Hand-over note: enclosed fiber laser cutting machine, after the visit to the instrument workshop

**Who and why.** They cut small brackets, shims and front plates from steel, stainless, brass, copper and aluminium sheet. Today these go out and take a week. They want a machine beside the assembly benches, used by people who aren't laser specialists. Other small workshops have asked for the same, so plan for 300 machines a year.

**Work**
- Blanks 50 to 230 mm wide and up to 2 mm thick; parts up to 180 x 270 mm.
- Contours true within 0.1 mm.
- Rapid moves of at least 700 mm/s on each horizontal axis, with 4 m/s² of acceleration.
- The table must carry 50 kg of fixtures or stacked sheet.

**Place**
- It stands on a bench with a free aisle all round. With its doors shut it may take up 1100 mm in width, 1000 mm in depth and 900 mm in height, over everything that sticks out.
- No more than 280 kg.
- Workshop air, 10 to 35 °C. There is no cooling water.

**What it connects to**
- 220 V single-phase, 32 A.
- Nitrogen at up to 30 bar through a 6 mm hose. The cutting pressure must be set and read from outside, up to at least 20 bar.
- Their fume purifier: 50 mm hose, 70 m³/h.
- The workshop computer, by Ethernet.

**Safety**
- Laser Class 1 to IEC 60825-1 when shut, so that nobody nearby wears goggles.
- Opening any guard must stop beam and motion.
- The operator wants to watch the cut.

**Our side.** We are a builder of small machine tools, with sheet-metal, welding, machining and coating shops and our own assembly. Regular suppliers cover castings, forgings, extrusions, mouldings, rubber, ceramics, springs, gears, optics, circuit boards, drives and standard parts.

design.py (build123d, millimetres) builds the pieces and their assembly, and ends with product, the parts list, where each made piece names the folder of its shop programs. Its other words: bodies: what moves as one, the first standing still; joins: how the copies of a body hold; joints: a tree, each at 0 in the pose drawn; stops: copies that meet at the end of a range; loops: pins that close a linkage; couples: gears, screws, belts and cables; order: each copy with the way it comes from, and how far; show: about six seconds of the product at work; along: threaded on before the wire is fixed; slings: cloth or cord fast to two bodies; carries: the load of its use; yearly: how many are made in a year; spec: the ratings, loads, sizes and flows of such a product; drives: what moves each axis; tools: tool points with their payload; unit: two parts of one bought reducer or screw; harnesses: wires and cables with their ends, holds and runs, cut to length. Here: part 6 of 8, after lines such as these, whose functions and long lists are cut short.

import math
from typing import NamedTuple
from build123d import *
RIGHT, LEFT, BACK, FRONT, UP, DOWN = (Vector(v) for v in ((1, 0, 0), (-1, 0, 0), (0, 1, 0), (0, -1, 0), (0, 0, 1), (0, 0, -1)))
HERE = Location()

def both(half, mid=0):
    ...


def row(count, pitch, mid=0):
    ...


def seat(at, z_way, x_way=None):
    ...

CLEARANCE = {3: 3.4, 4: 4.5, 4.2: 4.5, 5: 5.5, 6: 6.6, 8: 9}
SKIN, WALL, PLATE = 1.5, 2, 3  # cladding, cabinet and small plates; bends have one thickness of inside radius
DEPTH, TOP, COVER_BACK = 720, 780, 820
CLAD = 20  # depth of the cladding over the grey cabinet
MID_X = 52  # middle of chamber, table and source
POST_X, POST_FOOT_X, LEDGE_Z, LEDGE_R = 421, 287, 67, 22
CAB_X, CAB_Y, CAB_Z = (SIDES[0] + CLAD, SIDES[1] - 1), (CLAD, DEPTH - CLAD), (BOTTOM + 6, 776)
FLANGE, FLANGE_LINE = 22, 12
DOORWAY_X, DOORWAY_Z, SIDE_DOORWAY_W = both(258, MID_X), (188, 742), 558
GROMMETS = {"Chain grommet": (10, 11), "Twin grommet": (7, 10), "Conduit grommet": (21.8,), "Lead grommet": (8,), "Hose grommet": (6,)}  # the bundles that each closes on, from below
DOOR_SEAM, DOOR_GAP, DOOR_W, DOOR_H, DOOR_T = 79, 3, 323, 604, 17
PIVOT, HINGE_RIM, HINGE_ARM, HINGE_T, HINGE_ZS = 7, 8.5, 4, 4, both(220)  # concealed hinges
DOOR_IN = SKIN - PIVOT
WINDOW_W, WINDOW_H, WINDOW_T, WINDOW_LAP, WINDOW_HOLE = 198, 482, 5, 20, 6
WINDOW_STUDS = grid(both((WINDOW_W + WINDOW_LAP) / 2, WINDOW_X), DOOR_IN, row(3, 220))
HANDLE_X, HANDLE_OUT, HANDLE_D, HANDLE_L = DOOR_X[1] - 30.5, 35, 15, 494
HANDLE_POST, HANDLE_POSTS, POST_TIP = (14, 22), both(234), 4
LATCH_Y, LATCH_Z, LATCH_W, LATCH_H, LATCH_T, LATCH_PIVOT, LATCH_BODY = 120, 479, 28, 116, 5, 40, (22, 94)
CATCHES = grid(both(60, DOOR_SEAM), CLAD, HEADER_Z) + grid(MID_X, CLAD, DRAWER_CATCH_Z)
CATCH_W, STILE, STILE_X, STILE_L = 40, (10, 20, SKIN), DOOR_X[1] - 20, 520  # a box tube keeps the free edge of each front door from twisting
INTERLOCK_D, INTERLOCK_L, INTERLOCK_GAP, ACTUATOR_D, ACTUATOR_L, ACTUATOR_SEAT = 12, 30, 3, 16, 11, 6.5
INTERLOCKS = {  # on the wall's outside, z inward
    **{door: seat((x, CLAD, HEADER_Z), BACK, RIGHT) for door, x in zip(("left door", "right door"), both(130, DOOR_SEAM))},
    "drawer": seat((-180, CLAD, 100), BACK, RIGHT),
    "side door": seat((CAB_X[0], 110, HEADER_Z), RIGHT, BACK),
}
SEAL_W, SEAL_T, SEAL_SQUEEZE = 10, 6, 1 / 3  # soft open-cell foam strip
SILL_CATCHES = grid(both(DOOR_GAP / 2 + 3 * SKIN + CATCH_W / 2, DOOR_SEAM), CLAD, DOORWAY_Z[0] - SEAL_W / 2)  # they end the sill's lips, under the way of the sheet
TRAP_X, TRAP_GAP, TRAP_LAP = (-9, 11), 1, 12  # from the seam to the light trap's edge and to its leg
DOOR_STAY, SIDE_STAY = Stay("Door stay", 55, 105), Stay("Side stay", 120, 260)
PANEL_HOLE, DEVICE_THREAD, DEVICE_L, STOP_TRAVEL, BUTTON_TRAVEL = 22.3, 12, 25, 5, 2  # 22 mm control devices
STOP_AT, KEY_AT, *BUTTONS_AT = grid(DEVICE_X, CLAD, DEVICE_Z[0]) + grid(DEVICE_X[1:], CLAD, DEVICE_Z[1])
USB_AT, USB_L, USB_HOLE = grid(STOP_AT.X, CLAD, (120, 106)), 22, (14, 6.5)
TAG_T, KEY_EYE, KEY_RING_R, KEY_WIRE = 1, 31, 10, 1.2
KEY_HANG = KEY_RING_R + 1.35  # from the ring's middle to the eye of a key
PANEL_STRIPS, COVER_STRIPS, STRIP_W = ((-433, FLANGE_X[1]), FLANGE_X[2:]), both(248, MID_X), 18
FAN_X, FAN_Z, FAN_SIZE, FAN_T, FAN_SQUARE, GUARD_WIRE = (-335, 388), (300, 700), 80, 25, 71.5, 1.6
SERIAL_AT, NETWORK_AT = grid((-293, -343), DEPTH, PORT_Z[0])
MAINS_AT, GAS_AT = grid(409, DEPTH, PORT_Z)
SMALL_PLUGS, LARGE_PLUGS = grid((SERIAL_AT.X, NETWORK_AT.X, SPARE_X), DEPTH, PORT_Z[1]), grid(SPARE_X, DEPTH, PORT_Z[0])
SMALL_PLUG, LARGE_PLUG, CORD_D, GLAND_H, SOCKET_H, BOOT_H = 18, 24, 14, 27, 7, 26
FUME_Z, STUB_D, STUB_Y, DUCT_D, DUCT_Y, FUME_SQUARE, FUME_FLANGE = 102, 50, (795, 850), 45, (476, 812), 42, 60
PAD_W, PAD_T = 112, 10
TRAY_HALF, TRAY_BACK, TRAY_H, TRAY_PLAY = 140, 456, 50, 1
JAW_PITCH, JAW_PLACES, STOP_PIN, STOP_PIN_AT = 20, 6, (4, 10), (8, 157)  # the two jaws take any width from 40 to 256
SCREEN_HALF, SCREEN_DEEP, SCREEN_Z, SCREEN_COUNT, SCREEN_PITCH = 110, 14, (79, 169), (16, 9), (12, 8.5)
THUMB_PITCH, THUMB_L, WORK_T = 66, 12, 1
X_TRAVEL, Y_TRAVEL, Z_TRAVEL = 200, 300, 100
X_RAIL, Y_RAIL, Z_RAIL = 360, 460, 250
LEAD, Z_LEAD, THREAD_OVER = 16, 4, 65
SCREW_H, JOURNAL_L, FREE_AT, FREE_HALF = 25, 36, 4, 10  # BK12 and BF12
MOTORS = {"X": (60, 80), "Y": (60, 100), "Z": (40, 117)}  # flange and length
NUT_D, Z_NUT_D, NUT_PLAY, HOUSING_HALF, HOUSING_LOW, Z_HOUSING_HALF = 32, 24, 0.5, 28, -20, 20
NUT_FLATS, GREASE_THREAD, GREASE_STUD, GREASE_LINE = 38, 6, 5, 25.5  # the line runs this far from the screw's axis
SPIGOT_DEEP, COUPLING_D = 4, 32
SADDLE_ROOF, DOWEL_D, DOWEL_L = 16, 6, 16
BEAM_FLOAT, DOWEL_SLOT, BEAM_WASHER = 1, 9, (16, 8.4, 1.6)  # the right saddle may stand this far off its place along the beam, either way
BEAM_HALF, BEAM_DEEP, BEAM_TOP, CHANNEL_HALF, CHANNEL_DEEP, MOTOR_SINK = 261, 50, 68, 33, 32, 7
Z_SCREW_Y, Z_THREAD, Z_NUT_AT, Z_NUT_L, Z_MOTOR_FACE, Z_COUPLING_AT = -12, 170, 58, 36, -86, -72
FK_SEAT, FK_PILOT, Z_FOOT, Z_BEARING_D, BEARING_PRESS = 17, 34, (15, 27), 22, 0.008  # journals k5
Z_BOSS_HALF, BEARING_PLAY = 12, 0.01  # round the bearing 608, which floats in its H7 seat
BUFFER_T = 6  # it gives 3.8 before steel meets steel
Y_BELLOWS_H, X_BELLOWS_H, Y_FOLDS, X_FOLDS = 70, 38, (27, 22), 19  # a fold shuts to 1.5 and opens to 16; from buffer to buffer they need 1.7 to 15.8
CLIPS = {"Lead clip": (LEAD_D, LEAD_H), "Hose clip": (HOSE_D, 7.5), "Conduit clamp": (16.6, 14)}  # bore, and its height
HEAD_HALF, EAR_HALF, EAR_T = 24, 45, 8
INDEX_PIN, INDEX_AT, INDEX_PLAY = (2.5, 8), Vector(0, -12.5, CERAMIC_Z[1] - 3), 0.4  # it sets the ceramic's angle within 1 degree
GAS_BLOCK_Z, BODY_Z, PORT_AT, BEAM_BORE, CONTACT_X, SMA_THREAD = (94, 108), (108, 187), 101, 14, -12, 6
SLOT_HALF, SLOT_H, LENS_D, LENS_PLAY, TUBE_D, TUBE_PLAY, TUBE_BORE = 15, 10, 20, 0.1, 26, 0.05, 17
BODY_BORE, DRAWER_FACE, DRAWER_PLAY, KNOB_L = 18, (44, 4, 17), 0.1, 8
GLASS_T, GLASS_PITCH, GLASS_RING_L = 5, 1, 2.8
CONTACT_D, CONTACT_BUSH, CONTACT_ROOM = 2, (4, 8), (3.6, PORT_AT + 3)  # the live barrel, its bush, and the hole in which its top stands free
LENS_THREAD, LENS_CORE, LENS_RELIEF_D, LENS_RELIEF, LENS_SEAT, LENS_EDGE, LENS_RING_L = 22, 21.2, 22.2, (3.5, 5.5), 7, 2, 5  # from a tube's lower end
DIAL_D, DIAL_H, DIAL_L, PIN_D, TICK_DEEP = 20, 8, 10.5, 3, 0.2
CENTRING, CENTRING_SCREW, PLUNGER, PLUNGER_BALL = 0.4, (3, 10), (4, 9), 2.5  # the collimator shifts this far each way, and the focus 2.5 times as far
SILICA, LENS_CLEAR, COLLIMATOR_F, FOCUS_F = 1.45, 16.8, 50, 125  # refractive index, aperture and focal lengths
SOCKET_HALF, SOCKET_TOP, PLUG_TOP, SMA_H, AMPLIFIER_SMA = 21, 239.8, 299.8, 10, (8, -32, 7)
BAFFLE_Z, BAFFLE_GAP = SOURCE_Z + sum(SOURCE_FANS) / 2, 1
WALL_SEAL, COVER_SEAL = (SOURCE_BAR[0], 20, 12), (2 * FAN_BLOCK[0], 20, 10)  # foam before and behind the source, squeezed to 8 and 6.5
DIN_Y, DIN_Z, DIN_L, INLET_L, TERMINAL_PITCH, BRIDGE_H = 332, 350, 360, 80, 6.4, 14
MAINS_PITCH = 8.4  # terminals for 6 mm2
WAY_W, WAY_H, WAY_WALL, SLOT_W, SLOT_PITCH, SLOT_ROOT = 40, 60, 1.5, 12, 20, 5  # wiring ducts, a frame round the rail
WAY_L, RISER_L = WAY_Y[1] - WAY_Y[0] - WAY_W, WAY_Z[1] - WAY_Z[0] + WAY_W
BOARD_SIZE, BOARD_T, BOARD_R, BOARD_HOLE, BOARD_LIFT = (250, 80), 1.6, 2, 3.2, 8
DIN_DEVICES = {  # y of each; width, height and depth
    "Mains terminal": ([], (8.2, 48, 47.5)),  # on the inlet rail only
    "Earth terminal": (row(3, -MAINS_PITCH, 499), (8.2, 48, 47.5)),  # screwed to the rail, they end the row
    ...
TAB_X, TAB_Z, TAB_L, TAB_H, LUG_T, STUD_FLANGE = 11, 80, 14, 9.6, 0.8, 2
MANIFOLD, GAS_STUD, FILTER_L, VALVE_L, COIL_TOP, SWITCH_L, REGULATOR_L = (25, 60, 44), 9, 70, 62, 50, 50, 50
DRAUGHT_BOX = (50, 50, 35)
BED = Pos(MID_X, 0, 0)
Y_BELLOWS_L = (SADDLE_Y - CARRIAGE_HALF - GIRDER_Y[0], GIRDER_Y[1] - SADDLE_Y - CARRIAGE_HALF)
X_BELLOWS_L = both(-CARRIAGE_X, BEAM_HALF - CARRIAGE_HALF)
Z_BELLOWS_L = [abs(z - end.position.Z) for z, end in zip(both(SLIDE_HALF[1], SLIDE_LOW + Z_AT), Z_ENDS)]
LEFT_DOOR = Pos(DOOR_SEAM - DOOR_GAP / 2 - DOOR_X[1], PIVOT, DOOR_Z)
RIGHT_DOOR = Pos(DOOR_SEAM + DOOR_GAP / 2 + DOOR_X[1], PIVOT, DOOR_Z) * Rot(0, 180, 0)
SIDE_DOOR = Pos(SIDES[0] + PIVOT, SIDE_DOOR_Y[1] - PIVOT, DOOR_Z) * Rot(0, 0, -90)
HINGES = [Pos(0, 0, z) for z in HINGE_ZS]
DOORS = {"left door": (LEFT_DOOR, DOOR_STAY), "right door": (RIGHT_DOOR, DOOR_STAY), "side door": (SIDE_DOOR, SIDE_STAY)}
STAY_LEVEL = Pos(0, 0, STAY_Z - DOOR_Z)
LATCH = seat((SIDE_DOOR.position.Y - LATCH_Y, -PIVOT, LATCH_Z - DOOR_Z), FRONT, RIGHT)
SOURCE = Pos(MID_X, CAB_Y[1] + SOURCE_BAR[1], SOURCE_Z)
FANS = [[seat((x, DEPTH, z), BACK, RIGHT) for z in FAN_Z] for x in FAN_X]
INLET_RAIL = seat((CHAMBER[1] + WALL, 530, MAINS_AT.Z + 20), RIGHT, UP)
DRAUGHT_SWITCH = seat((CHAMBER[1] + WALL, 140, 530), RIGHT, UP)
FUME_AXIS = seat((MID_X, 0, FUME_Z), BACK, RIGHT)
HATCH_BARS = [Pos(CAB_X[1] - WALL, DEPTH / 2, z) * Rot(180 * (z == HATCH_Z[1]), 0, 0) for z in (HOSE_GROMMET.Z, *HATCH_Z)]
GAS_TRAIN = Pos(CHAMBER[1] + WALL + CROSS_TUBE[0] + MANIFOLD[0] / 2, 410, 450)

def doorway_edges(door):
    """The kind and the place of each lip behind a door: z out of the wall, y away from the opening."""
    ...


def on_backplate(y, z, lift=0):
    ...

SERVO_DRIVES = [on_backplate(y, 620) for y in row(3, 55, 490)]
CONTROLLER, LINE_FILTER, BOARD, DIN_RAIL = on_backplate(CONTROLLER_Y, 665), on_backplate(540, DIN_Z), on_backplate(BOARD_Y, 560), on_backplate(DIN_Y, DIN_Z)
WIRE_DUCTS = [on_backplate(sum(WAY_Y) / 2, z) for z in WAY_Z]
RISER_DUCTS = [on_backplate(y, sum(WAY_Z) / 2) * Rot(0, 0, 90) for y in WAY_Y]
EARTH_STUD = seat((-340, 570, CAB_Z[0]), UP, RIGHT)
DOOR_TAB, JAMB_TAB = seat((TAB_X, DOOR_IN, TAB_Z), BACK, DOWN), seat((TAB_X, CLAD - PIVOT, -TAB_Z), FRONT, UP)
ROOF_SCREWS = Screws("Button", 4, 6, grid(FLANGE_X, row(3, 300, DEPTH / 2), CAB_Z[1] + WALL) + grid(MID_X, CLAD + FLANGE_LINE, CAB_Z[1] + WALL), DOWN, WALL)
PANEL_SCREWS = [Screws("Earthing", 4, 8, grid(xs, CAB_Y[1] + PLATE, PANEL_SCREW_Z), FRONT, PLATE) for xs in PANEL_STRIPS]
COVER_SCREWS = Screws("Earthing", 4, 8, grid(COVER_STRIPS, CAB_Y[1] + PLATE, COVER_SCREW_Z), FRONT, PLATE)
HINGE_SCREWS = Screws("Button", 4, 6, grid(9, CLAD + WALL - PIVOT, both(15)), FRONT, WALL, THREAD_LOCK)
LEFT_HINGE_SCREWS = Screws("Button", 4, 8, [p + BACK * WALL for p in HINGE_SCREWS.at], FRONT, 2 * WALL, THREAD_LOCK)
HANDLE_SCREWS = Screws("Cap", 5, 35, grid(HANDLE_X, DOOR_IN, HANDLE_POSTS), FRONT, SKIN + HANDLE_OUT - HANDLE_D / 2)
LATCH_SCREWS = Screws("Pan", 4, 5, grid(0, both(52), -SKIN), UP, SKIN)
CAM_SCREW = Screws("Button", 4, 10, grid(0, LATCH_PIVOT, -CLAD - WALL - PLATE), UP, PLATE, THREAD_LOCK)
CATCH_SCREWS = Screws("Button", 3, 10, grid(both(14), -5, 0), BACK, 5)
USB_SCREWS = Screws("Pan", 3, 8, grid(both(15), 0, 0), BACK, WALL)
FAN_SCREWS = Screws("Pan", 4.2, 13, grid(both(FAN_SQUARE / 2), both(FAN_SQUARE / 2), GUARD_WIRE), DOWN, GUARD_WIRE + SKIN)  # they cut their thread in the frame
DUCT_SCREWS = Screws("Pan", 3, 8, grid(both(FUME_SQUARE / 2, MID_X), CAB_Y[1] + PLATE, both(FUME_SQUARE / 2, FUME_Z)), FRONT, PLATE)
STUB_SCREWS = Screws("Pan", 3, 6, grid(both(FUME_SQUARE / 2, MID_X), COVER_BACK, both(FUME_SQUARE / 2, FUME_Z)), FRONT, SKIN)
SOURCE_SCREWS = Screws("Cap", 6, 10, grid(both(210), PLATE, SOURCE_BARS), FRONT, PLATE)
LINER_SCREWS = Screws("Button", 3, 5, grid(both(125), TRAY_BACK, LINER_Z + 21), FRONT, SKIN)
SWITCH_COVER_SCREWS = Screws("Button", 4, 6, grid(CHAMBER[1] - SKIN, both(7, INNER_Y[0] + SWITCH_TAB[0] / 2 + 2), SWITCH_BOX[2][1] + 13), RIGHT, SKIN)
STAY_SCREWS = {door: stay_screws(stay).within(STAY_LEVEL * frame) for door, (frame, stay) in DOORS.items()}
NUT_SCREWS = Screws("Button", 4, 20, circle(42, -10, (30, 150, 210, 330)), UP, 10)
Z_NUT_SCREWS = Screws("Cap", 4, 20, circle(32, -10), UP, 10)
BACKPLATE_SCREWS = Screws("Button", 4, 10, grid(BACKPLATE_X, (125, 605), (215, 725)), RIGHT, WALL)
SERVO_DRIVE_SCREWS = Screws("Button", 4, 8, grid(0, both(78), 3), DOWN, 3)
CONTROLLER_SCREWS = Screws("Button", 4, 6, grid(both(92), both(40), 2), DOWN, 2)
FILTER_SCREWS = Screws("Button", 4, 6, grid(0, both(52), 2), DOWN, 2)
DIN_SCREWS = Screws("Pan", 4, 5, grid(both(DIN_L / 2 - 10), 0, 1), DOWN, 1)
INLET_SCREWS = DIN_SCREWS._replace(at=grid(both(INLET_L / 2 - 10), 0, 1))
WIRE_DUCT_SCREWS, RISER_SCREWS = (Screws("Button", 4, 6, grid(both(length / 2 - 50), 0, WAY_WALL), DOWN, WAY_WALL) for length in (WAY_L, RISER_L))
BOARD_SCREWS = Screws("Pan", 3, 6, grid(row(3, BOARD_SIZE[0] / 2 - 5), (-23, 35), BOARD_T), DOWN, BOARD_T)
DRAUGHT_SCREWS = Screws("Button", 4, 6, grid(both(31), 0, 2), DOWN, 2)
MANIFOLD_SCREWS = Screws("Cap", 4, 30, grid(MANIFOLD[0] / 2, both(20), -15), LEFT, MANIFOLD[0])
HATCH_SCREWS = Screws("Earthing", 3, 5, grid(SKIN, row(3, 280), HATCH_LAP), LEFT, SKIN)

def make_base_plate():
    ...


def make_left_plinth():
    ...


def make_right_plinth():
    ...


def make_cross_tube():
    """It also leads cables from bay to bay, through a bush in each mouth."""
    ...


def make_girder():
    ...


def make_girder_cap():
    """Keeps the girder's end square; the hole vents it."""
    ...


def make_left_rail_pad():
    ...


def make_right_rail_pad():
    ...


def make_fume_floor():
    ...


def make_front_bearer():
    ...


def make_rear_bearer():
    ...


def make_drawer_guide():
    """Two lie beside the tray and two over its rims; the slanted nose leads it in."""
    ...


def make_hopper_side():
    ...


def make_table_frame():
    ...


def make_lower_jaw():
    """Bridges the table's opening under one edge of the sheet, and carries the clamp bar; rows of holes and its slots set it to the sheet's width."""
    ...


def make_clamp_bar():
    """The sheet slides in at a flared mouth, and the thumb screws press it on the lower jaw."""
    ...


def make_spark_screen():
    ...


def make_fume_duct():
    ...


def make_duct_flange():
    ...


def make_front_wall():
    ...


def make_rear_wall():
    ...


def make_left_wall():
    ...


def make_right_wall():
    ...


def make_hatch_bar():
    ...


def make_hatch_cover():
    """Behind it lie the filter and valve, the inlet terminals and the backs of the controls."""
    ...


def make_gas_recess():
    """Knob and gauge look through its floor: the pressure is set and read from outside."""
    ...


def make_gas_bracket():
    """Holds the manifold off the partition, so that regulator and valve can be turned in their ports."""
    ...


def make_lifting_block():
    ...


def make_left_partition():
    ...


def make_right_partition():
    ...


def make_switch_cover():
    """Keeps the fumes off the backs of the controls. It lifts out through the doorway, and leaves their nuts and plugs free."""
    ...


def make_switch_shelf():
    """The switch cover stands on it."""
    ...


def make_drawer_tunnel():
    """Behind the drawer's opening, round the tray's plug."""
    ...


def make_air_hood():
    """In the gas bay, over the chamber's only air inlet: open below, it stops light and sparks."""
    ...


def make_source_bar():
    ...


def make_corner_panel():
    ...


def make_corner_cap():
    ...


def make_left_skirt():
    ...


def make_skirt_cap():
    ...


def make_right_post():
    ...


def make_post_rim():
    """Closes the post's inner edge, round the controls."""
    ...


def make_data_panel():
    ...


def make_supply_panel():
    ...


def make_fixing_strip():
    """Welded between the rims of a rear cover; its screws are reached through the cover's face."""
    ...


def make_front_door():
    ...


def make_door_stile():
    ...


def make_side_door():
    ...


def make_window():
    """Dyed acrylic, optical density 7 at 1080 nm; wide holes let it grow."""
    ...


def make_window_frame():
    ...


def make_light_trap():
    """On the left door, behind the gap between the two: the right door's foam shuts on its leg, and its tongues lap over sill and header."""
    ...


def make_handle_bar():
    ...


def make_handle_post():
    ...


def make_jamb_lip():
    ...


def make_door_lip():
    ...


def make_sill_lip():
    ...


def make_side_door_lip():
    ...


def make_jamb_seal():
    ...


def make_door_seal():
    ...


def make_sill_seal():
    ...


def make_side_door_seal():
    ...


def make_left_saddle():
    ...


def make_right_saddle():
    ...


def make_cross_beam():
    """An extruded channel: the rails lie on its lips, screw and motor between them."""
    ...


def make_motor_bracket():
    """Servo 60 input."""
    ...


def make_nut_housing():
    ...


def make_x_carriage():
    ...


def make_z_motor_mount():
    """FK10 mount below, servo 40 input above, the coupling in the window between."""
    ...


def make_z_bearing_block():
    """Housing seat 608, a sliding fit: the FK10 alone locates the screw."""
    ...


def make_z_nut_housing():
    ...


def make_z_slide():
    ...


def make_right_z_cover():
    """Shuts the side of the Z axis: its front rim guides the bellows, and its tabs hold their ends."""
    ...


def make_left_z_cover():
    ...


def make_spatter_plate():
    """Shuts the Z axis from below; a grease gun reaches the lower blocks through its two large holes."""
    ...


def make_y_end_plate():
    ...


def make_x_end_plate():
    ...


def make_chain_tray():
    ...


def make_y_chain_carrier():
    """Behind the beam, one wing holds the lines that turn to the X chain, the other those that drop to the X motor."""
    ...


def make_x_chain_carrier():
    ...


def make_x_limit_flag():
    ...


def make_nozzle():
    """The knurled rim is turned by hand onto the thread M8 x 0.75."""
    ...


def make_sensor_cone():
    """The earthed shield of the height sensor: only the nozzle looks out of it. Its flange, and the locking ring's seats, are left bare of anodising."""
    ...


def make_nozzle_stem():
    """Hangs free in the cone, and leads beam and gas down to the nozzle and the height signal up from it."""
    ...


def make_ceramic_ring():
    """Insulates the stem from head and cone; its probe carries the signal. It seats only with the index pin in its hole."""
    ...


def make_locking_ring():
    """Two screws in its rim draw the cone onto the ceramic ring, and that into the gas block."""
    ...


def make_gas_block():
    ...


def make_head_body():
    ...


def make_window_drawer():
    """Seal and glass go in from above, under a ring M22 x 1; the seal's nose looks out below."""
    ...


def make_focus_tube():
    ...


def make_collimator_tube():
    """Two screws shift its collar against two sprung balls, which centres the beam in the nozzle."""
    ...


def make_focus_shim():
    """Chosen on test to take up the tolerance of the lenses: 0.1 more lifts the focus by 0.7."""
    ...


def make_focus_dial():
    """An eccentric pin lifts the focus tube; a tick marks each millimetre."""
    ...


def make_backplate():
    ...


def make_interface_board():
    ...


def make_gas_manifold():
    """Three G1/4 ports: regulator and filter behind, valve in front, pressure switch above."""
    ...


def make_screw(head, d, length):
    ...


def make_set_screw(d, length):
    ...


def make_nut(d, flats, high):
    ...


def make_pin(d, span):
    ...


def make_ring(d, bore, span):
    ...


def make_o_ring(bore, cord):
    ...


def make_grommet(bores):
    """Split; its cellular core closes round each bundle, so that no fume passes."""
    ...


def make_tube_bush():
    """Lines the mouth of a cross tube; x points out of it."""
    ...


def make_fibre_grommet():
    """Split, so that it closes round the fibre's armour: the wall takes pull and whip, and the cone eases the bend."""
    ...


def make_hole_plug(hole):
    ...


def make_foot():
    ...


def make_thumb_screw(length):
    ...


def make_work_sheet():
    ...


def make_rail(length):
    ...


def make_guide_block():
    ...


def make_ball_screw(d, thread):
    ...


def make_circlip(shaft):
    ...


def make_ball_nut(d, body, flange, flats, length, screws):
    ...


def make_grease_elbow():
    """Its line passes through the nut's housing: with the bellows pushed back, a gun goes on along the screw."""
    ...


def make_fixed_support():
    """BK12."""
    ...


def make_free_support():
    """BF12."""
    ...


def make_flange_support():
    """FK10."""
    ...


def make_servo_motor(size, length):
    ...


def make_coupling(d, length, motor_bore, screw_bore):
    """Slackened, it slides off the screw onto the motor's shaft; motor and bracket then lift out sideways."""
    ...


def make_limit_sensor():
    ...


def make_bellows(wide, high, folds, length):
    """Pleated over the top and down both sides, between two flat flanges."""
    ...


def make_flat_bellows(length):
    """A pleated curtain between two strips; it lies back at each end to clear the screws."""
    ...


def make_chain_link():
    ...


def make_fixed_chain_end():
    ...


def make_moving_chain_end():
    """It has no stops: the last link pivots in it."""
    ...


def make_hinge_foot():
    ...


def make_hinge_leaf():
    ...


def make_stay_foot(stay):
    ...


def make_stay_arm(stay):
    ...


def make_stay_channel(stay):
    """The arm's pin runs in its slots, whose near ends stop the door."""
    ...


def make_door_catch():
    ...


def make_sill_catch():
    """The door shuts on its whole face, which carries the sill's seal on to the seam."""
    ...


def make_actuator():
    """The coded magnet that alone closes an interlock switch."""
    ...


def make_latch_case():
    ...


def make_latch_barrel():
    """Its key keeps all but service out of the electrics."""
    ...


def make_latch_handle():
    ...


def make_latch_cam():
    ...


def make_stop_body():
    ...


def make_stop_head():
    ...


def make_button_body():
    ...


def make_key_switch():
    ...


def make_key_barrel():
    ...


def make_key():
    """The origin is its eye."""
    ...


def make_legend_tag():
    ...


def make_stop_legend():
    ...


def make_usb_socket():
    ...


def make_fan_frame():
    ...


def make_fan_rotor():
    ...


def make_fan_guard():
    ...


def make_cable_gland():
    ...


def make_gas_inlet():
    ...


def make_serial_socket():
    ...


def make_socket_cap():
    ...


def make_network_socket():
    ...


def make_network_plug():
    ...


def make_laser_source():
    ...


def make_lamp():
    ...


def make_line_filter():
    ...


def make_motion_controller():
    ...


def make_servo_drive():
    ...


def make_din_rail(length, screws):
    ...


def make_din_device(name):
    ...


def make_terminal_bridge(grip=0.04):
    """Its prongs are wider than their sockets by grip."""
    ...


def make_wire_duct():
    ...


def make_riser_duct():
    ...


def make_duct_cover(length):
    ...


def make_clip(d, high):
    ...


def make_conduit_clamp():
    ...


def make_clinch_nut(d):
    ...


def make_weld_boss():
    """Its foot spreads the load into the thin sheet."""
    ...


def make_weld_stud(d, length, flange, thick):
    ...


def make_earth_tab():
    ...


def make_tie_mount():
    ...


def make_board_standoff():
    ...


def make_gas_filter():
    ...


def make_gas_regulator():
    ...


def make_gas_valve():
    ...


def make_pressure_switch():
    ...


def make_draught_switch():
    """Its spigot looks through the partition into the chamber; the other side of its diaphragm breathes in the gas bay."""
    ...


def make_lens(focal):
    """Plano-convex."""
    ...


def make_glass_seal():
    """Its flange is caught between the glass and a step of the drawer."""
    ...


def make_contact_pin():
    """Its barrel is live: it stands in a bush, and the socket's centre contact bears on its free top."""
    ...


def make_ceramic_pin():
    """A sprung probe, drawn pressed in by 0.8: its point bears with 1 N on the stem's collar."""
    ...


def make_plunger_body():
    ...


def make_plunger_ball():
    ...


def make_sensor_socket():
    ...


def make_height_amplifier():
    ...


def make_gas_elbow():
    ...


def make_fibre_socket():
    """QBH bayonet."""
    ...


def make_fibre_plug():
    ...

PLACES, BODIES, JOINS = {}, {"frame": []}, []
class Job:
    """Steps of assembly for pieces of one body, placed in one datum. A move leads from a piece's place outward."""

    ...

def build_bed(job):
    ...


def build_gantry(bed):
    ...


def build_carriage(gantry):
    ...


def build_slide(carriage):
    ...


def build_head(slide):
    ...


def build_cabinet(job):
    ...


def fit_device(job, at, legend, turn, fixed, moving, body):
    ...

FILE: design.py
def fit_controls(job):
    for at in USB_AT:
        job.put("USB socket", Pos(at), BACK * 5, RIGHT * (POST_X - at.X))
        job.screw(USB_SCREWS.within(Pos(at)))
    fit_device(job, STOP_AT, "Stop legend", 0, "Emergency stop", "Emergency stop head", "stop")
    for k, at in enumerate(BUTTONS_AT, 1):
        fit_device(job, at, "Legend tag", 180 * (at.Z < KEY_AT.Z), "Push button", "Push button cap", f"button {k}")
    unit = fit_device(job, KEY_AT, "Legend tag", 0, "Key switch", "Key barrel", "key")
    key, ring_at = job.at(seat(KEY_AT, FRONT, RIGHT), "key"), Vector(0, 0, KEY_EYE + KEY_HANG)
    keys = key.place("Key", [Pos(0, 0, KEY_EYE), seat(ring_at + FRONT * KEY_HANG, BACK, RIGHT)])
    unit += keys
    key.step(key.place("Key ring", seat(ring_at, RIGHT), linked=keys), in_place="opened")
    job.put("Door catch", [Pos(p) for p in CATCHES], FRONT * 30)
    job.put("Sill catch", [Pos(p) for p in SILL_CATCHES], FRONT * 30)
    job.screw(CATCH_SCREWS.within(*map(Pos, CATCHES + SILL_CATCHES)), sunk=CLAD)
    for wall in map(job.at, INTERLOCKS.values()):
        wall.put("Interlock sensor", Pos(0, 0, SKIN - CLAD + ACTUATOR_L + INTERLOCK_GAP), DOWN * 50)
        wall.put("Sensor nut", Rot(180, 0, 0), DOWN * 25)
        wall.put("Sensor nut", Pos(0, 0, WALL), UP * 25)


def fit_electrics(job):
    plate = job.aside()
    plate.clinched("Backplate")
    plate.put("DIN rail", DIN_RAIL, LEFT * 20)
    plate.screw(DIN_SCREWS.within(DIN_RAIL))
    for name, (ys, _) in DIN_DEVICES.items():
        for y in ys:
            plate.put(name, on_backplate(y, DIN_Z), LEFT * 130, snap="DIN rail-1")
    ys, (_, _, deep) = DIN_DEVICES["Terminal"]
    for middle in (2, 5):  # three terminals of 0 V, three of 24 V
        plate.put("Terminal bridge", on_backplate(ys[middle - 1], DIN_Z, deep), LEFT * 100, press=f"Terminal-{middle}")  # a sprung prong plugs into each of the three
    for name, places, screws in (("Wire duct", WIRE_DUCTS, WIRE_DUCT_SCREWS), ("Riser duct", RISER_DUCTS, RISER_SCREWS), ("Servo drive", SERVO_DRIVES, SERVO_DRIVE_SCREWS),
                                 ("Motion controller", [CONTROLLER], CONTROLLER_SCREWS), ("Line filter", [LINE_FILTER], FILTER_SCREWS)):
        plate.put(name, places, LEFT * 180)
        plate.screw(screws.within(*places))
    plate.at(BOARD).put("Board standoff", [Pos(p.X, p.Y, 0) for p in BOARD_SCREWS.at], UP * 180)
    board = plate.at(BOARD * Pos(0, 0, BOARD_LIFT))
    board.put("Interface board", HERE, UP * 180)
    board.screw(BOARD_SCREWS)
    plate.stick("doors", "front riser", "rear riser", "lower duct", "upper duct", lift=70)
    job.take("backplate", plate, LEFT * 260)
    job.screw(BACKPLATE_SCREWS)
    job.put("Nut M4", EARTH_STUD * Pos(0, 0, STUD_FLANGE + LUG_T), UP * 50)


def fit_services(job):
    inlet = job.at(INLET_RAIL)
    rail = inlet.put("Inlet rail", HERE, UP * 30)
    inlet.screw(INLET_SCREWS, sunk=FLANGE)
    places = row(3, MAINS_PITCH, -MAINS_PITCH - 1) + row(2, TERMINAL_PITCH, 1.5 * TERMINAL_PITCH)
    for name, x in zip(("Mains terminal", "Mains terminal", "Earth terminal", "Terminal", "Terminal"), places):
        inlet.put(name, Pos(x, 0, 0), UP * 60, snap=rail)
    inlet.put("End stop", [Pos(x, 0, 0) for x in both(24, -3)], UP * 60, snap=rail)
    gas = job.aside(GAS_TRAIN)
    gas.put("Gas manifold")
    _, end, top = (size / 2 for size in MANIFOLD)
    for name, way, out in (("Gas regulator", BACK, end), ("Gas filter", BACK, end + REGULATOR_L), ("Gas valve", FRONT, end), ("Pressure switch", UP, top)):
        gas.put(name, seat(way * out, way, RIGHT), way * 20)
    job.take("gas train", gas, RIGHT * 120)
    job.screw(MANIFOLD_SCREWS.within(GAS_TRAIN))
    job.put("Draught switch", DRAUGHT_SWITCH, RIGHT * 30)
    job.screw(DRAUGHT_SCREWS.within(DRAUGHT_SWITCH), sunk=DRAUGHT_BOX[2])
    job.put("Switch cover", HERE, UP * 110, LEFT * 30, FRONT * 100)
    job.screw(SWITCH_COVER_SCREWS, sunk=FLANGE)
    job.put("Wall seal", seat((MID_X, CAB_Y[1], BAFFLE_Z - WALL_SEAL[1] / 2), FRONT, RIGHT), BACK * 20, glue="Rear wall-1")
    job.put("Laser source", SOURCE, BACK * 40)
    job.screw(SOURCE_SCREWS.within(SOURCE))
    duct = job.aside(FUME_AXIS)
    duct.put("Fume duct", Pos(0, 0, DUCT_Y[0]))
    duct.put("Duct flange", Pos(0, 0, CAB_Y[1]), UP * 120, weld="Fume duct-1")
    job.take("fume duct", duct, UP * 360)
    job.screw(DUCT_SCREWS)


def rear_cover(job, name, strips, baffles=()):
    cover = job.aside()
    sheet = cover.put(name)
    for place in baffles:
        cover.put("Air baffle", place, FRONT * 120, weld=sheet)
    cover.put("Fixing strip", [Pos(x, CAB_Y[1], 0) for x in strips], FRONT * 10, weld=sheet)
    return cover


def fit_port(panel, name, at, nut="Panel nut"):
    port = panel.at(seat(at, BACK, LEFT))
    port.put(name, HERE, UP * 40)
    port.put(nut, Pos(0, 0, -SKIN - 4), DOWN * 35)
    return port


def close_back(job):
    panels = [rear_cover(job, name, strips) for name, strips in zip(("Data panel", "Supply panel"), PANEL_STRIPS)]
    for k, place in enumerate(FANS[0] + FANS[1]):
        fan = panels[k // 2].at(place)
        turn = Pos(0, 0, -2 * SKIN - FAN_T) * Rot(0, 180, 0) if k % 2 else HERE  # the lower fan of each bay blows in, the upper one out
        fan.step(fan.place("Fan frame", turn) + fan.at(body=f"fan {k + 1}").place("Fan rotor", turn), DOWN * 30)
        fan.put("Fan guard", HERE, UP * 10)
        fan.put("Tapping screw", [Pos(p) for p in FAN_SCREWS.at], UP * 15)
    data, supply = panels
    data.put("Small plug", [seat(p, BACK) for p in SMALL_PLUGS[:2]], BACK * 15, snap="Data panel-1")
    supply.put("Small plug", seat(SMALL_PLUGS[2], BACK), BACK * 15, snap="Supply panel-1")
    supply.put("Large plug", seat(LARGE_PLUGS[0], BACK), BACK * 15, snap="Supply panel-1")
    fit_port(data, "Serial socket", SERIAL_AT).put("Socket cap", HERE, UP * 10)
    fit_port(data, "Network socket", NETWORK_AT).put("Network plug", HERE, UP * 20, snap="Network socket-1")
    fit_port(supply, "Cable gland", MAINS_AT)
    fit_port(supply, "Gas inlet", GAS_AT, "Inlet nut")
    cover = rear_cover(job, "Source cover", COVER_STRIPS, [Pos(MID_X, 0, BAFFLE_Z) * Rot(0, turn, 0) for turn in (0, 180)])
    stub = cover.aside(FUME_AXIS)
    stub.put("Exhaust stub", Pos(0, 0, STUB_Y[0]))
    stub.put("Stub flange", Pos(0, 0, COVER_BACK - SKIN - PLATE), UP * 40, weld="Exhaust stub-1")
    cover.take("exhaust stub", stub, DOWN * 160)
    cover.screw(STUB_SCREWS)
    cover.put("Cover seal", seat((MID_X, COVER_BACK - SKIN, BAFFLE_Z + COVER_SEAL[1] / 2), BACK, RIGHT), FRONT * 130, glue="Source cover-1")
    for name, group, screws in zip(("data panel", "supply panel", "source cover"), (data, supply, cover), (*PANEL_SCREWS, COVER_SCREWS)):
        job.take(name, group, BACK * 150)
        job.screw(screws, sunk=COVER_BACK - CAB_Y[1])
    hatch = job.aside()
    hatch.put("Gas recess", HERE, LEFT * 20, weld=hatch.put("Hatch cover"))
    job.take("hatch cover", hatch, RIGHT * 50)
    job.screw(HATCH_SCREWS.within(*HATCH_BARS))
    job.put("Roof", HERE, UP * 20)
    job.screw(ROOF_SCREWS)


def fit_actuator(guard, sheet):
    inside = Job(INTERLOCKS[guard.body] * Pos(0, 0, SKIN - CLAD), guard.body, guard.steps)
    inside.put("Weld stud", HERE, UP * 25, weld=sheet)
    inside.put("Interlock actuator", HERE, UP * 25)
    inside.put("Nut M3", Pos(0, 0, ACTUATOR_SEAT), UP * 20)


def hinged_pan(door, name):
    sheet = door.put(name)
    for hinge in HINGES:
        door.step(door.place("Hinge leaf", hinge, weld=sheet) + door.at(body="frame").place("Hinge foot", hinge), BACK * 25)
    level, name = Job(STAY_LEVEL * door.frame, door.body, door.steps), DOORS[door.body][1].name
    level.step(level.place(f"{name} channel", weld=sheet) + level.at(body=f"{door.body} stay").place(f"{name} arm") + level.at(body="frame").place(f"{name} foot"), BACK * 25)
    door.put("Earth tab", DOOR_TAB, BACK * 25, weld=sheet)
    return sheet

def hang_door(job, door, sheet, screws, *then):
    for kind, edge in doorway_edges(door.body):
        door.put(f"{kind} seal", edge * Pos(0, 0, CLAD - SKIN), BACK * 20, glue=sheet)
    job.take(door.body, door, FRONT * 60)
    job.screw(screws.within(*HINGES).within(door.frame), *then, sunk=FLANGE)
    job.screw(STAY_SCREWS[door.body], sunk=FLANGE)


def hang_doors(job):
    for body, frame, screws in (("left door", LEFT_DOOR, LEFT_HINGE_SCREWS), ("right door", RIGHT_DOOR, HINGE_SCREWS)):
        door = job.aside(frame, body)
        sheet = hinged_pan(door, "Front door")
        door.put("Door stile", seat((STILE_X, DOOR_IN, -STILE_L / 2), BACK, UP), BACK * 25, weld=sheet)
        seam = Job(Pos(DOOR_SEAM, 0, sum(DOORWAY_Z) / 2), body, door.steps)
        if body == "left door":
            seam.put("Light trap", Pos(0, DOOR_T, 0), BACK * 20, weld=sheet)
        door.put("Weld stud", [seat(p, BACK) for p in WINDOW_STUDS], BACK * 20, weld=sheet)
        fit_actuator(door, sheet)
        if body == "right door":
            seam.put("Jamb seal", seat((TRAP_X[1] - SEAL_W / 2, SKIN, 0), FRONT, DOWN), BACK * 20, glue=sheet)
        door.put("Window", HERE, BACK * 20)
        door.put("Window frame", HERE, BACK * 20)
        door.put("Nut M3", [seat(p + BACK * (WINDOW_T + SKIN), BACK) for p in WINDOW_STUDS], BACK * 15)
        handle = door.at(Pos(HANDLE_X, -PIVOT - HANDLE_OUT, 0))
        handle.put("Handle post", [Pos(0, 0, z) for z in HANDLE_POSTS], FRONT * 10)
        handle.put("Handle bar", HERE, FRONT * 10)
        door.screw(HANDLE_SCREWS)
        hang_door(job, door, sheet, screws, LEFT * 25)


def close_bay(job):
    for name, duct, places in (("Duct cover", "Wire duct", WIRE_DUCTS), ("Riser cover", "Riser duct", RISER_DUCTS)):
        for k, place in enumerate(places, 1):
            job.put(name, place * Pos(0, 0, WAY_H), LEFT * 200, snap=f"{duct}-{k}")
    door = job.aside(SIDE_DOOR, "side door")
    sheet = hinged_pan(door, "Side door")
    fit_actuator(door, sheet)
    latch = door.at(LATCH)
    latch.step(latch.place("Latch case") + latch.place("Latch barrel", Pos(0, -LATCH_PIVOT, -LATCH_T)) + latch.at(body="latch").place("Latch handle"), UP * 30)
    latch.screw(LATCH_SCREWS)
    hang_door(job, door, sheet, HINGE_SCREWS)
    cam = job.at(SIDE_DOOR * LATCH, "latch")
    cam.put("Latch cam", HERE, DOWN * 30)
    cam.screw(CAM_SCREW, sunk=FLANGE)


def insert_drawer(job):
    drawer = job.aside(body="drawer")
    front = drawer.put("Drawer front")
    drawer.put("Drawer rim", HERE, BACK * 25, weld=front)
    tray = drawer.put("Scrap tray", BED, BACK * 25, weld=front)
    drawer.put("Tray plug", BED, BACK * 30, UP * 60, weld=tray)
    fit_actuator(drawer, front)
    liner = drawer.put("Tray liner", BED, UP * 60)
    drawer.screw(LINER_SCREWS.within(BED))
    drawer.put("Beam stop", BED, UP * 60, rests=liner)
    job.take("drawer", drawer, FRONT * (TRAY_BACK + 50))


MACHINE = Job()
build_bed(MACHINE)
build_head(build_slide(build_carriage(build_gantry(MACHINE.at(BED)))))
for stage in (build_cabinet, fit_controls, fit_electrics, fit_services, hang_doors, close_bay, close_back, insert_drawer):
    stage(MACHINE)


def copies(name, piece):
    return [place * piece for place in PLACES[name]]


def screws_of(head, d, length, lock=""):
    return copies(f"{head} screw M{d}x{length}{lock}", make_screw(head, d, length))


if __name__ == "__main__":
    assembly = Compound(children=[
        *copies("Base plate", make_base_plate()),  # Base plate
        *copies("Left plinth", make_left_plinth()),  # Left plinth
        *copies("Right plinth", make_right_plinth()),  # Right plinth
        *copies("Cross tube", make_cross_tube()),  # Cross tube
        *copies("Tube bush", make_tube_bush()),  # Tube bush
        *copies("Conduit clamp", make_conduit_clamp()),  # Conduit clamp
        *copies("Girder", make_girder()),  # Girder
        *copies("Girder cap", make_girder_cap()),  # Girder cap
        *copies("Fume floor", make_fume_floor()),  # Fume floor
        *copies("Front bearer", make_front_bearer()),  # Front bearer
        *copies("Rear bearer", make_rear_bearer()),  # Rear bearer
        *copies("Drawer guide", make_drawer_guide()),  # Drawer guide
        *copies("Hopper side", make_hopper_side()),  # Hopper side
        *copies("Left rail pad", make_left_rail_pad()),  # Left rail pad
        *copies("Right rail pad", make_right_rail_pad()),  # Right rail pad
        *copies("Foot", make_foot()),  # Foot
        *copies("Spark screen", make_spark_screen()),  # Spark screen
        *copies("Screen spacer", make_ring(12, CLEARANCE[4], SCREEN_DEEP - SKIN)),  # Screen spacer
        *copies("Table frame", make_table_frame()),  # Table frame
        *copies("Lower jaw", make_lower_jaw()),  # Lower jaw
        *copies("Stop pin", make_pin(*STOP_PIN)),  # Stop pin
        *copies("Clamp bar", make_clamp_bar()),  # Clamp bar
        *copies("Work sheet", make_work_sheet()),  # Work sheet
        *copies("Thumb screw", make_thumb_screw(THUMB_L)),  # Thumb screw
        *copies("Y rail", make_rail(Y_RAIL)),  # Y rail
        *copies("Y block", make_guide_block()),  # Y block
        *copies("Y ball screw", make_ball_screw(16, Y_TRAVEL + THREAD_OVER)),  # Y ball screw
        *copies("Y ball nut", make_ball_nut(16, NUT_D, 53, NUT_FLATS, 28, NUT_SCREWS)),  # Y ball nut
        *copies("Grease elbow", make_grease_elbow()),  # Grease elbow
        *copies("Nut housing", make_nut_housing()),  # Nut housing
        *copies("Fixed support", make_fixed_support()),  # Fixed support
        *copies("Fixed support inner", make_ring(19.9, 12, (-34, 0))),  # Fixed support inner
        *copies("Buffer", make_ring(30, 21, BUFFER_T)),  # Buffer
        *copies("Free support", make_free_support()),  # Free support
        *copies("Free support inner", make_ring(19.9, 10 - BEARING_PRESS, both(FREE_AT))),  # Free support inner
        *copies("Circlip", make_circlip(10)),  # Circlip
        *copies("Coupling", make_coupling(COUPLING_D, 40, 14, 10)),  # Coupling
        *copies("Motor bracket", make_motor_bracket()),  # Motor bracket
        *copies("Y motor", make_servo_motor(*MOTORS["Y"])),  # Y motor
        *copies("Y motor shaft", make_pin(14, (-19.9, 30))),  # Y motor shaft
        *copies("Limit sensor", make_limit_sensor()),  # Limit sensor
        *copies("X limit sensor", make_limit_sensor()),  # X limit sensor
        *copies("Left saddle", make_left_saddle()),  # Left saddle
        *copies("Right saddle", make_right_saddle()),  # Right saddle
        *copies("Y end plate", make_y_end_plate()),  # Y end plate
        *copies("Front bellows", make_bellows(PAD_W, Y_BELLOWS_H, Y_FOLDS[0], Y_BELLOWS_L[0])),  # Front bellows
        *copies("Rear bellows", make_bellows(PAD_W, Y_BELLOWS_H, Y_FOLDS[1], Y_BELLOWS_L[1])),  # Rear bellows
        *copies("Beam dowel", make_pin(DOWEL_D, DOWEL_L)),  # Beam dowel
        *copies("Beam washer", make_ring(*BEAM_WASHER)),  # Beam washer
        *copies("Cross beam", make_cross_beam()),  # Cross beam
        *copies("Y chain carrier", make_y_chain_carrier()),  # Y chain carrier
        *copies("Fixed chain end", make_fixed_chain_end()),  # Fixed chain end
        *copies("Moving chain end", make_moving_chain_end()),  # Moving chain end
        *copies("Chain link", make_chain_link()),  # Chain link
        *copies("X rail", make_rail(X_RAIL)),  # X rail
        *copies("X block", make_guide_block()),  # X block
        *copies("X ball screw", make_ball_screw(16, X_TRAVEL + THREAD_OVER)),  # X ball screw
        *copies("X ball nut", make_ball_nut(16, NUT_D, 53, NUT_FLATS, 28, NUT_SCREWS)),  # X ball nut
        *copies("X motor", make_servo_motor(*MOTORS["X"])),  # X motor
        *copies("X motor shaft", make_pin(14, (-19.9, 30))),  # X motor shaft
        *copies("X carriage", make_x_carriage()),  # X carriage
        *copies("X limit flag", make_x_limit_flag()),  # X limit flag
        *copies("Tie mount", make_tie_mount()),  # Tie mount
        *copies("X chain carrier", make_x_chain_carrier()),  # X chain carrier
        *copies("X end plate", make_x_end_plate()),  # X end plate
        *copies("Left bellows", make_bellows(2 * BEAM_TOP, X_BELLOWS_H, X_FOLDS, X_BELLOWS_L[0])),  # Left bellows
        *copies("Right bellows", make_bellows(2 * BEAM_TOP, X_BELLOWS_H, X_FOLDS, X_BELLOWS_L[1])),  # Right bellows
        *copies("Z rail", make_rail(Z_RAIL)),  # Z rail
        *copies("Z block", make_guide_block()),  # Z block
        *copies("Z bearing block", make_z_bearing_block()),  # Z bearing block
        *copies("Bearing outer ring", make_ring(Z_BEARING_D - BEARING_PLAY, 13, 7)),  # Bearing outer ring
        *copies("Bearing inner ring", make_ring(12.5, 8 - BEARING_PRESS, 7)),  # Bearing inner ring
        *copies("Z motor mount", make_z_motor_mount()),  # Z motor mount
        *copies("Flange support", make_flange_support()),  # Flange support
        *copies("Flange support inner", make_ring(16.9, 10, (-34, 0))),  # Flange support inner
        *copies("Z ball screw", make_ball_screw(12, Z_THREAD)),  # Z ball screw
        *copies("Z ball nut", make_ball_nut(12, Z_NUT_D, 40, 30, 30, Z_NUT_SCREWS)),  # Z ball nut
        *copies("Z nut housing", make_z_nut_housing()),  # Z nut housing
        *copies("Z coupling", make_coupling(25, 32, 8, 8)),  # Z coupling
        *copies("Z motor", make_servo_motor(*MOTORS["Z"])),  # Z motor
        *copies("Z motor shaft", make_pin(8, (-19.9, 25))),  # Z motor shaft
        *copies("Z circlip", make_circlip(8)),  # Z circlip
        *copies("Z slide", make_z_slide()),  # Z slide
        *copies("Lower bellows", make_flat_bellows(Z_BELLOWS_L[0])),  # Lower bellows
        *copies("Upper bellows", make_flat_bellows(Z_BELLOWS_L[1])),  # Upper bellows
        *copies("Left Z cover", make_left_z_cover()),  # Left Z cover
        *copies("Right Z cover", make_right_z_cover()),  # Right Z cover
        *copies("Spatter plate", make_spatter_plate()),  # Spatter plate
        *copies("Head body", make_head_body()),  # Head body
        *copies("Focus tube", make_focus_tube()),  # Focus tube
        *copies("Focus lens", make_lens(FOCUS_F)),  # Focus lens
        *copies("Lens ring", make_ring(LENS_THREAD, TUBE_BORE, LENS_RING_L)),  # Lens ring
        *copies("Focus dial", make_focus_dial()),  # Focus dial
        *copies("Focus shim", make_focus_shim()),  # Focus shim
        *copies("Eccentric pin", make_pin(PIN_D, 8)),  # Eccentric pin
        *copies("Dial O-ring", make_o_ring(12, 1.5)),  # Dial O-ring
        *copies("Collimator tube", make_collimator_tube()),  # Collimator tube
        *copies("Collimator lens", make_lens(COLLIMATOR_F)),  # Collimator lens
        *copies("Centring screw", make_set_screw(*CENTRING_SCREW)),  # Centring screw
        *copies("Plunger body", make_plunger_body()),  # Plunger body
        *copies("Plunger ball", make_plunger_ball()),  # Plunger ball
        *copies("Fibre socket", make_fibre_socket()),  # Fibre socket
        *copies("Gas block", make_gas_block()),  # Gas block
        *copies("Contact pin", make_contact_pin()),  # Contact pin
        *copies("Contact bush", make_ring(CONTACT_BUSH[0], CONTACT_D, CONTACT_BUSH[1])),  # Contact bush
        *copies("Index pin", make_pin(*INDEX_PIN)),  # Index pin
        *copies("Sensor socket", make_sensor_socket()),  # Sensor socket
        *copies("Centre contact", make_pin(1.2, (CONTACT_D / 2 - HEAD_HALF - CONTACT_X, SMA_H))),  # Centre contact
        *copies("Nozzle O-ring", make_o_ring(16, 1)),  # Nozzle O-ring
        *copies("Ceramic ring", make_ceramic_ring()),  # Ceramic ring
        *copies("Ceramic pin", make_ceramic_pin()),  # Ceramic pin
        *copies("Sensor cone", make_sensor_cone()),  # Sensor cone
        *copies("Nozzle stem", make_nozzle_stem()),  # Nozzle stem
        *copies("Nozzle", make_nozzle()),  # Nozzle
        *copies("Locking ring", make_locking_ring()),  # Locking ring
        *copies("Window drawer", make_window_drawer()),  # Window drawer
        *copies("Protective glass", make_pin(LENS_D, GLASS_T)),  # Protective glass
        *copies("Glass seal", make_glass_seal()),  # Glass seal
        *copies("Glass ring", make_ring(LENS_THREAD, TUBE_BORE, GLASS_RING_L)),  # Glass ring
        *copies("Drawer knob", make_thumb_screw(KNOB_L)),  # Drawer knob
        *copies("Gas elbow", make_gas_elbow()),  # Gas elbow
        *copies("Height amplifier", make_height_amplifier()),  # Height amplifier
        *copies("Fibre plug", make_fibre_plug()),  # Fibre plug
        *copies("Front wall", make_front_wall()),  # Front wall
        *copies("Left partition", make_left_partition()),  # Left partition
        *copies("Right partition", make_right_partition()),  # Right partition
        *copies("Left wall", make_left_wall()),  # Left wall
        *copies("Right wall", make_right_wall()),  # Right wall
        *copies("Hatch bar", make_hatch_bar()),  # Hatch bar
        *copies("Hatch cover", make_hatch_cover()),  # Hatch cover
        *copies("Gas recess", make_gas_recess()),  # Gas recess
        *copies("Gas bracket", make_gas_bracket()),  # Gas bracket
        *copies("Lifting block", make_lifting_block()),  # Lifting block
        *copies("Weld boss", make_weld_boss()),  # Weld boss
        *copies("Clinch nut M3", make_clinch_nut(3)),  # Clinch nut M3
        *copies("Clinch nut M4", make_clinch_nut(4)),  # Clinch nut M4
        *copies("Switch cover", make_switch_cover()),  # Switch cover
        *copies("Switch shelf", make_switch_shelf()),  # Switch shelf
        *copies("Drawer tunnel", make_drawer_tunnel()),  # Drawer tunnel
        *copies("Air hood", make_air_hood()),  # Air hood
        *copies("Rear wall", make_rear_wall()),  # Rear wall
        *copies("Source bar", make_source_bar()),  # Source bar
        *copies("Chain grommet", make_grommet(GROMMETS["Chain grommet"])),  # Chain grommet
        *copies("Twin grommet", make_grommet(GROMMETS["Twin grommet"])),  # Twin grommet
        *copies("Conduit grommet", make_grommet(GROMMETS["Conduit grommet"])),  # Conduit grommet
        *copies("Lead grommet", make_grommet(GROMMETS["Lead grommet"])),  # Lead grommet
        *copies("Hose grommet", make_grommet(GROMMETS["Hose grommet"])),  # Hose grommet
        *copies("Fibre grommet", make_fibre_grommet()),  # Fibre grommet
        *copies("Chain tray", make_chain_tray()),  # Chain tray
        *copies("Lamp", make_lamp()),  # Lamp
        *copies("Corner panel", make_corner_panel()),  # Corner panel
        *copies("Corner cap", make_corner_cap()),  # Corner cap
        *copies("Left skirt", make_left_skirt()),  # Left skirt
        *copies("Skirt cap", make_skirt_cap()),  # Skirt cap
        *copies("Right post", make_right_post()),  # Right post
        *copies("Post rim", make_post_rim()),  # Post rim
        *copies("USB socket", make_usb_socket()),  # USB socket
        *copies("Stop legend", make_stop_legend()),  # Stop legend
        *copies("Emergency stop", make_stop_body()),  # Emergency stop
        *copies("Emergency stop head", make_stop_head()),  # Emergency stop head
        *copies("Panel nut", make_nut(22, 26, 4)),  # Panel nut
        *copies("Legend tag", make_legend_tag()),  # Legend tag
        *copies("Push button", make_button_body()),  # Push button
        *copies("Push button cap", make_pin(15, (BUTTON_TRAVEL - 10, 3))),  # Push button cap
        *copies("Key switch", make_key_switch()),  # Key switch
        *copies("Key barrel", make_key_barrel()),  # Key barrel
        *copies("Key", make_key()),  # Key
        *copies("Key ring", make_o_ring(2 * KEY_RING_R - KEY_WIRE, KEY_WIRE)),  # Key ring
        *copies("Door catch", make_door_catch()),  # Door catch
        *copies("Sill catch", make_sill_catch()),  # Sill catch
        *copies("Interlock sensor", make_pin(INTERLOCK_D, INTERLOCK_L)),  # Interlock sensor
        *copies("Sensor nut", make_nut(INTERLOCK_D, 17, 4)),  # Sensor nut
        *copies("Interlock actuator", make_actuator()),  # Interlock actuator
        *copies("Jamb lip", make_jamb_lip()),  # Jamb lip
        *copies("Door lip", make_door_lip()),  # Door lip
        *copies("Sill lip", make_sill_lip()),  # Sill lip
        *copies("Side door lip", make_side_door_lip()),  # Side door lip
        *copies("Jamb seal", make_jamb_seal()),  # Jamb seal
        *copies("Door seal", make_door_seal()),  # Door seal
        *copies("Sill seal", make_sill_seal()),  # Sill seal
        *copies("Side door seal", make_side_door_seal()),  # Side door seal
        *copies("Backplate", make_backplate()),  # Backplate
        *copies("DIN rail", make_din_rail(DIN_L, DIN_SCREWS)),  # DIN rail
        *copies("Breaker", make_din_device("Breaker")),  # Breaker
        *copies("Contactor", make_din_device("Contactor")),  # Contactor
        *copies("Power supply", make_din_device("Power supply")),  # Power supply
        *copies("Safety relay", make_din_device("Safety relay")),  # Safety relay
        *copies("Terminal", make_din_device("Terminal")),  # Terminal
        *copies("Mains terminal", make_din_device("Mains terminal")),  # Mains terminal
        *copies("Guard relay", make_din_device("Guard relay")),  # Guard relay
        *copies("Earth terminal", make_din_device("Earth terminal")),  # Earth terminal
        *copies("Drive breaker", make_din_device("Drive breaker")),  # Drive breaker
        *copies("End stop", make_din_device("End stop")),  # End stop
        *copies("Terminal bridge", make_terminal_bridge()),  # Terminal bridge
        *copies("Earth stud", make_weld_stud(4, 12, 12, STUD_FLANGE)),  # Earth stud
        *copies("Earth tab", make_earth_tab()),  # Earth tab
        *copies("Lead clip", make_clip(*CLIPS["Lead clip"])),  # Lead clip
        *copies("Hose clip", make_clip(*CLIPS["Hose clip"])),  # Hose clip
        *copies("Riser duct", make_riser_duct()),  # Riser duct
        *copies("Riser cover", make_duct_cover(RISER_L)),  # Riser cover
        *copies("Duct cover", make_duct_cover(WAY_L)),  # Duct cover
        *copies("Wire duct", make_wire_duct()),  # Wire duct
        *copies("Servo drive", make_servo_drive()),  # Servo drive
        *copies("Motion controller", make_motion_controller()),  # Motion controller
        *copies("Line filter", make_line_filter()),  # Line filter
        *copies("Board standoff", make_board_standoff()),  # Board standoff
        *copies("Interface board", make_interface_board()),  # Interface board
        *copies("Inlet rail", make_din_rail(INLET_L, INLET_SCREWS)),  # Inlet rail
        *copies("Gas manifold", make_gas_manifold()),  # Gas manifold
        *copies("Gas filter", make_gas_filter()),  # Gas filter
        *copies("Gas regulator", make_gas_regulator()),  # Gas regulator
        *copies("Gas valve", make_gas_valve()),  # Gas valve
        *copies("Pressure switch", make_pressure_switch()),  # Pressure switch
        *copies("Draught switch", make_draught_switch()),  # Draught switch
        *copies("Laser source", make_laser_source()),  # Laser source
        *copies("Fume duct", make_fume_duct()),  # Fume duct
        *copies("Duct flange", make_duct_flange()),  # Duct flange
        *copies("Front door", make_front_door()),  # Front door
        *copies("Door stile", make_door_stile()),  # Door stile
        *copies("Light trap", make_light_trap()),  # Light trap
        *copies("Weld stud", make_weld_stud(3, 10, 4.5, 0.8)),  # Weld stud
        *copies("Window", make_window()),  # Window
        *copies("Window frame", make_window_frame()),  # Window frame
        *copies("Nut M3", make_nut(3, 5.5, 2.4)),  # Nut M3
        *copies("Handle post", make_handle_post()),  # Handle post
        *copies("Handle bar", make_handle_bar()),  # Handle bar
        *copies("Hinge leaf", make_hinge_leaf()),  # Hinge leaf
        *copies("Hinge foot", make_hinge_foot()),  # Hinge foot
        *copies("Door stay foot", make_stay_foot(DOOR_STAY)),  # Door stay foot
        *copies("Door stay arm", make_stay_arm(DOOR_STAY)),  # Door stay arm
        *copies("Door stay channel", make_stay_channel(DOOR_STAY)),  # Door stay channel
        *copies("Side stay foot", make_stay_foot(SIDE_STAY)),  # Side stay foot
        *copies("Side stay arm", make_stay_arm(SIDE_STAY)),  # Side stay arm
        *copies("Side stay channel", make_stay_channel(SIDE_STAY)),  # Side stay channel
        *copies("Side door", make_side_door()),  # Side door
        *copies("Latch case", make_latch_case()),  # Latch case
        *copies("Latch barrel", make_latch_barrel()),  # Latch barrel
        *copies("Latch handle", make_latch_handle()),  # Latch handle
        *copies("Latch cam", make_latch_cam()),  # Latch cam
        *copies("Data panel", make_data_panel()),  # Data panel
        *copies("Fixing strip", make_fixing_strip()),  # Fixing strip
        *copies("Supply panel", make_supply_panel()),  # Supply panel
        *copies("Fan frame", make_fan_frame()),  # Fan frame
        *copies("Fan rotor", make_fan_rotor()),  # Fan rotor
        *copies("Fan guard", make_fan_guard()),  # Fan guard
        *copies("Nut M4", make_nut(4, 7, 3.2)),  # Nut M4
        *copies("Small plug", make_hole_plug(SMALL_PLUG)),  # Small plug
        *copies("Large plug", make_hole_plug(LARGE_PLUG)),  # Large plug
        *copies("Serial socket", make_serial_socket()),  # Serial socket
        *copies("Socket cap", make_socket_cap()),  # Socket cap
        *copies("Network socket", make_network_socket()),  # Network socket
        *copies("Network plug", make_network_plug()),  # Network plug
        *copies("Cable gland", make_cable_gland()),  # Cable gland
        *copies("Gas inlet", make_gas_inlet()),  # Gas inlet
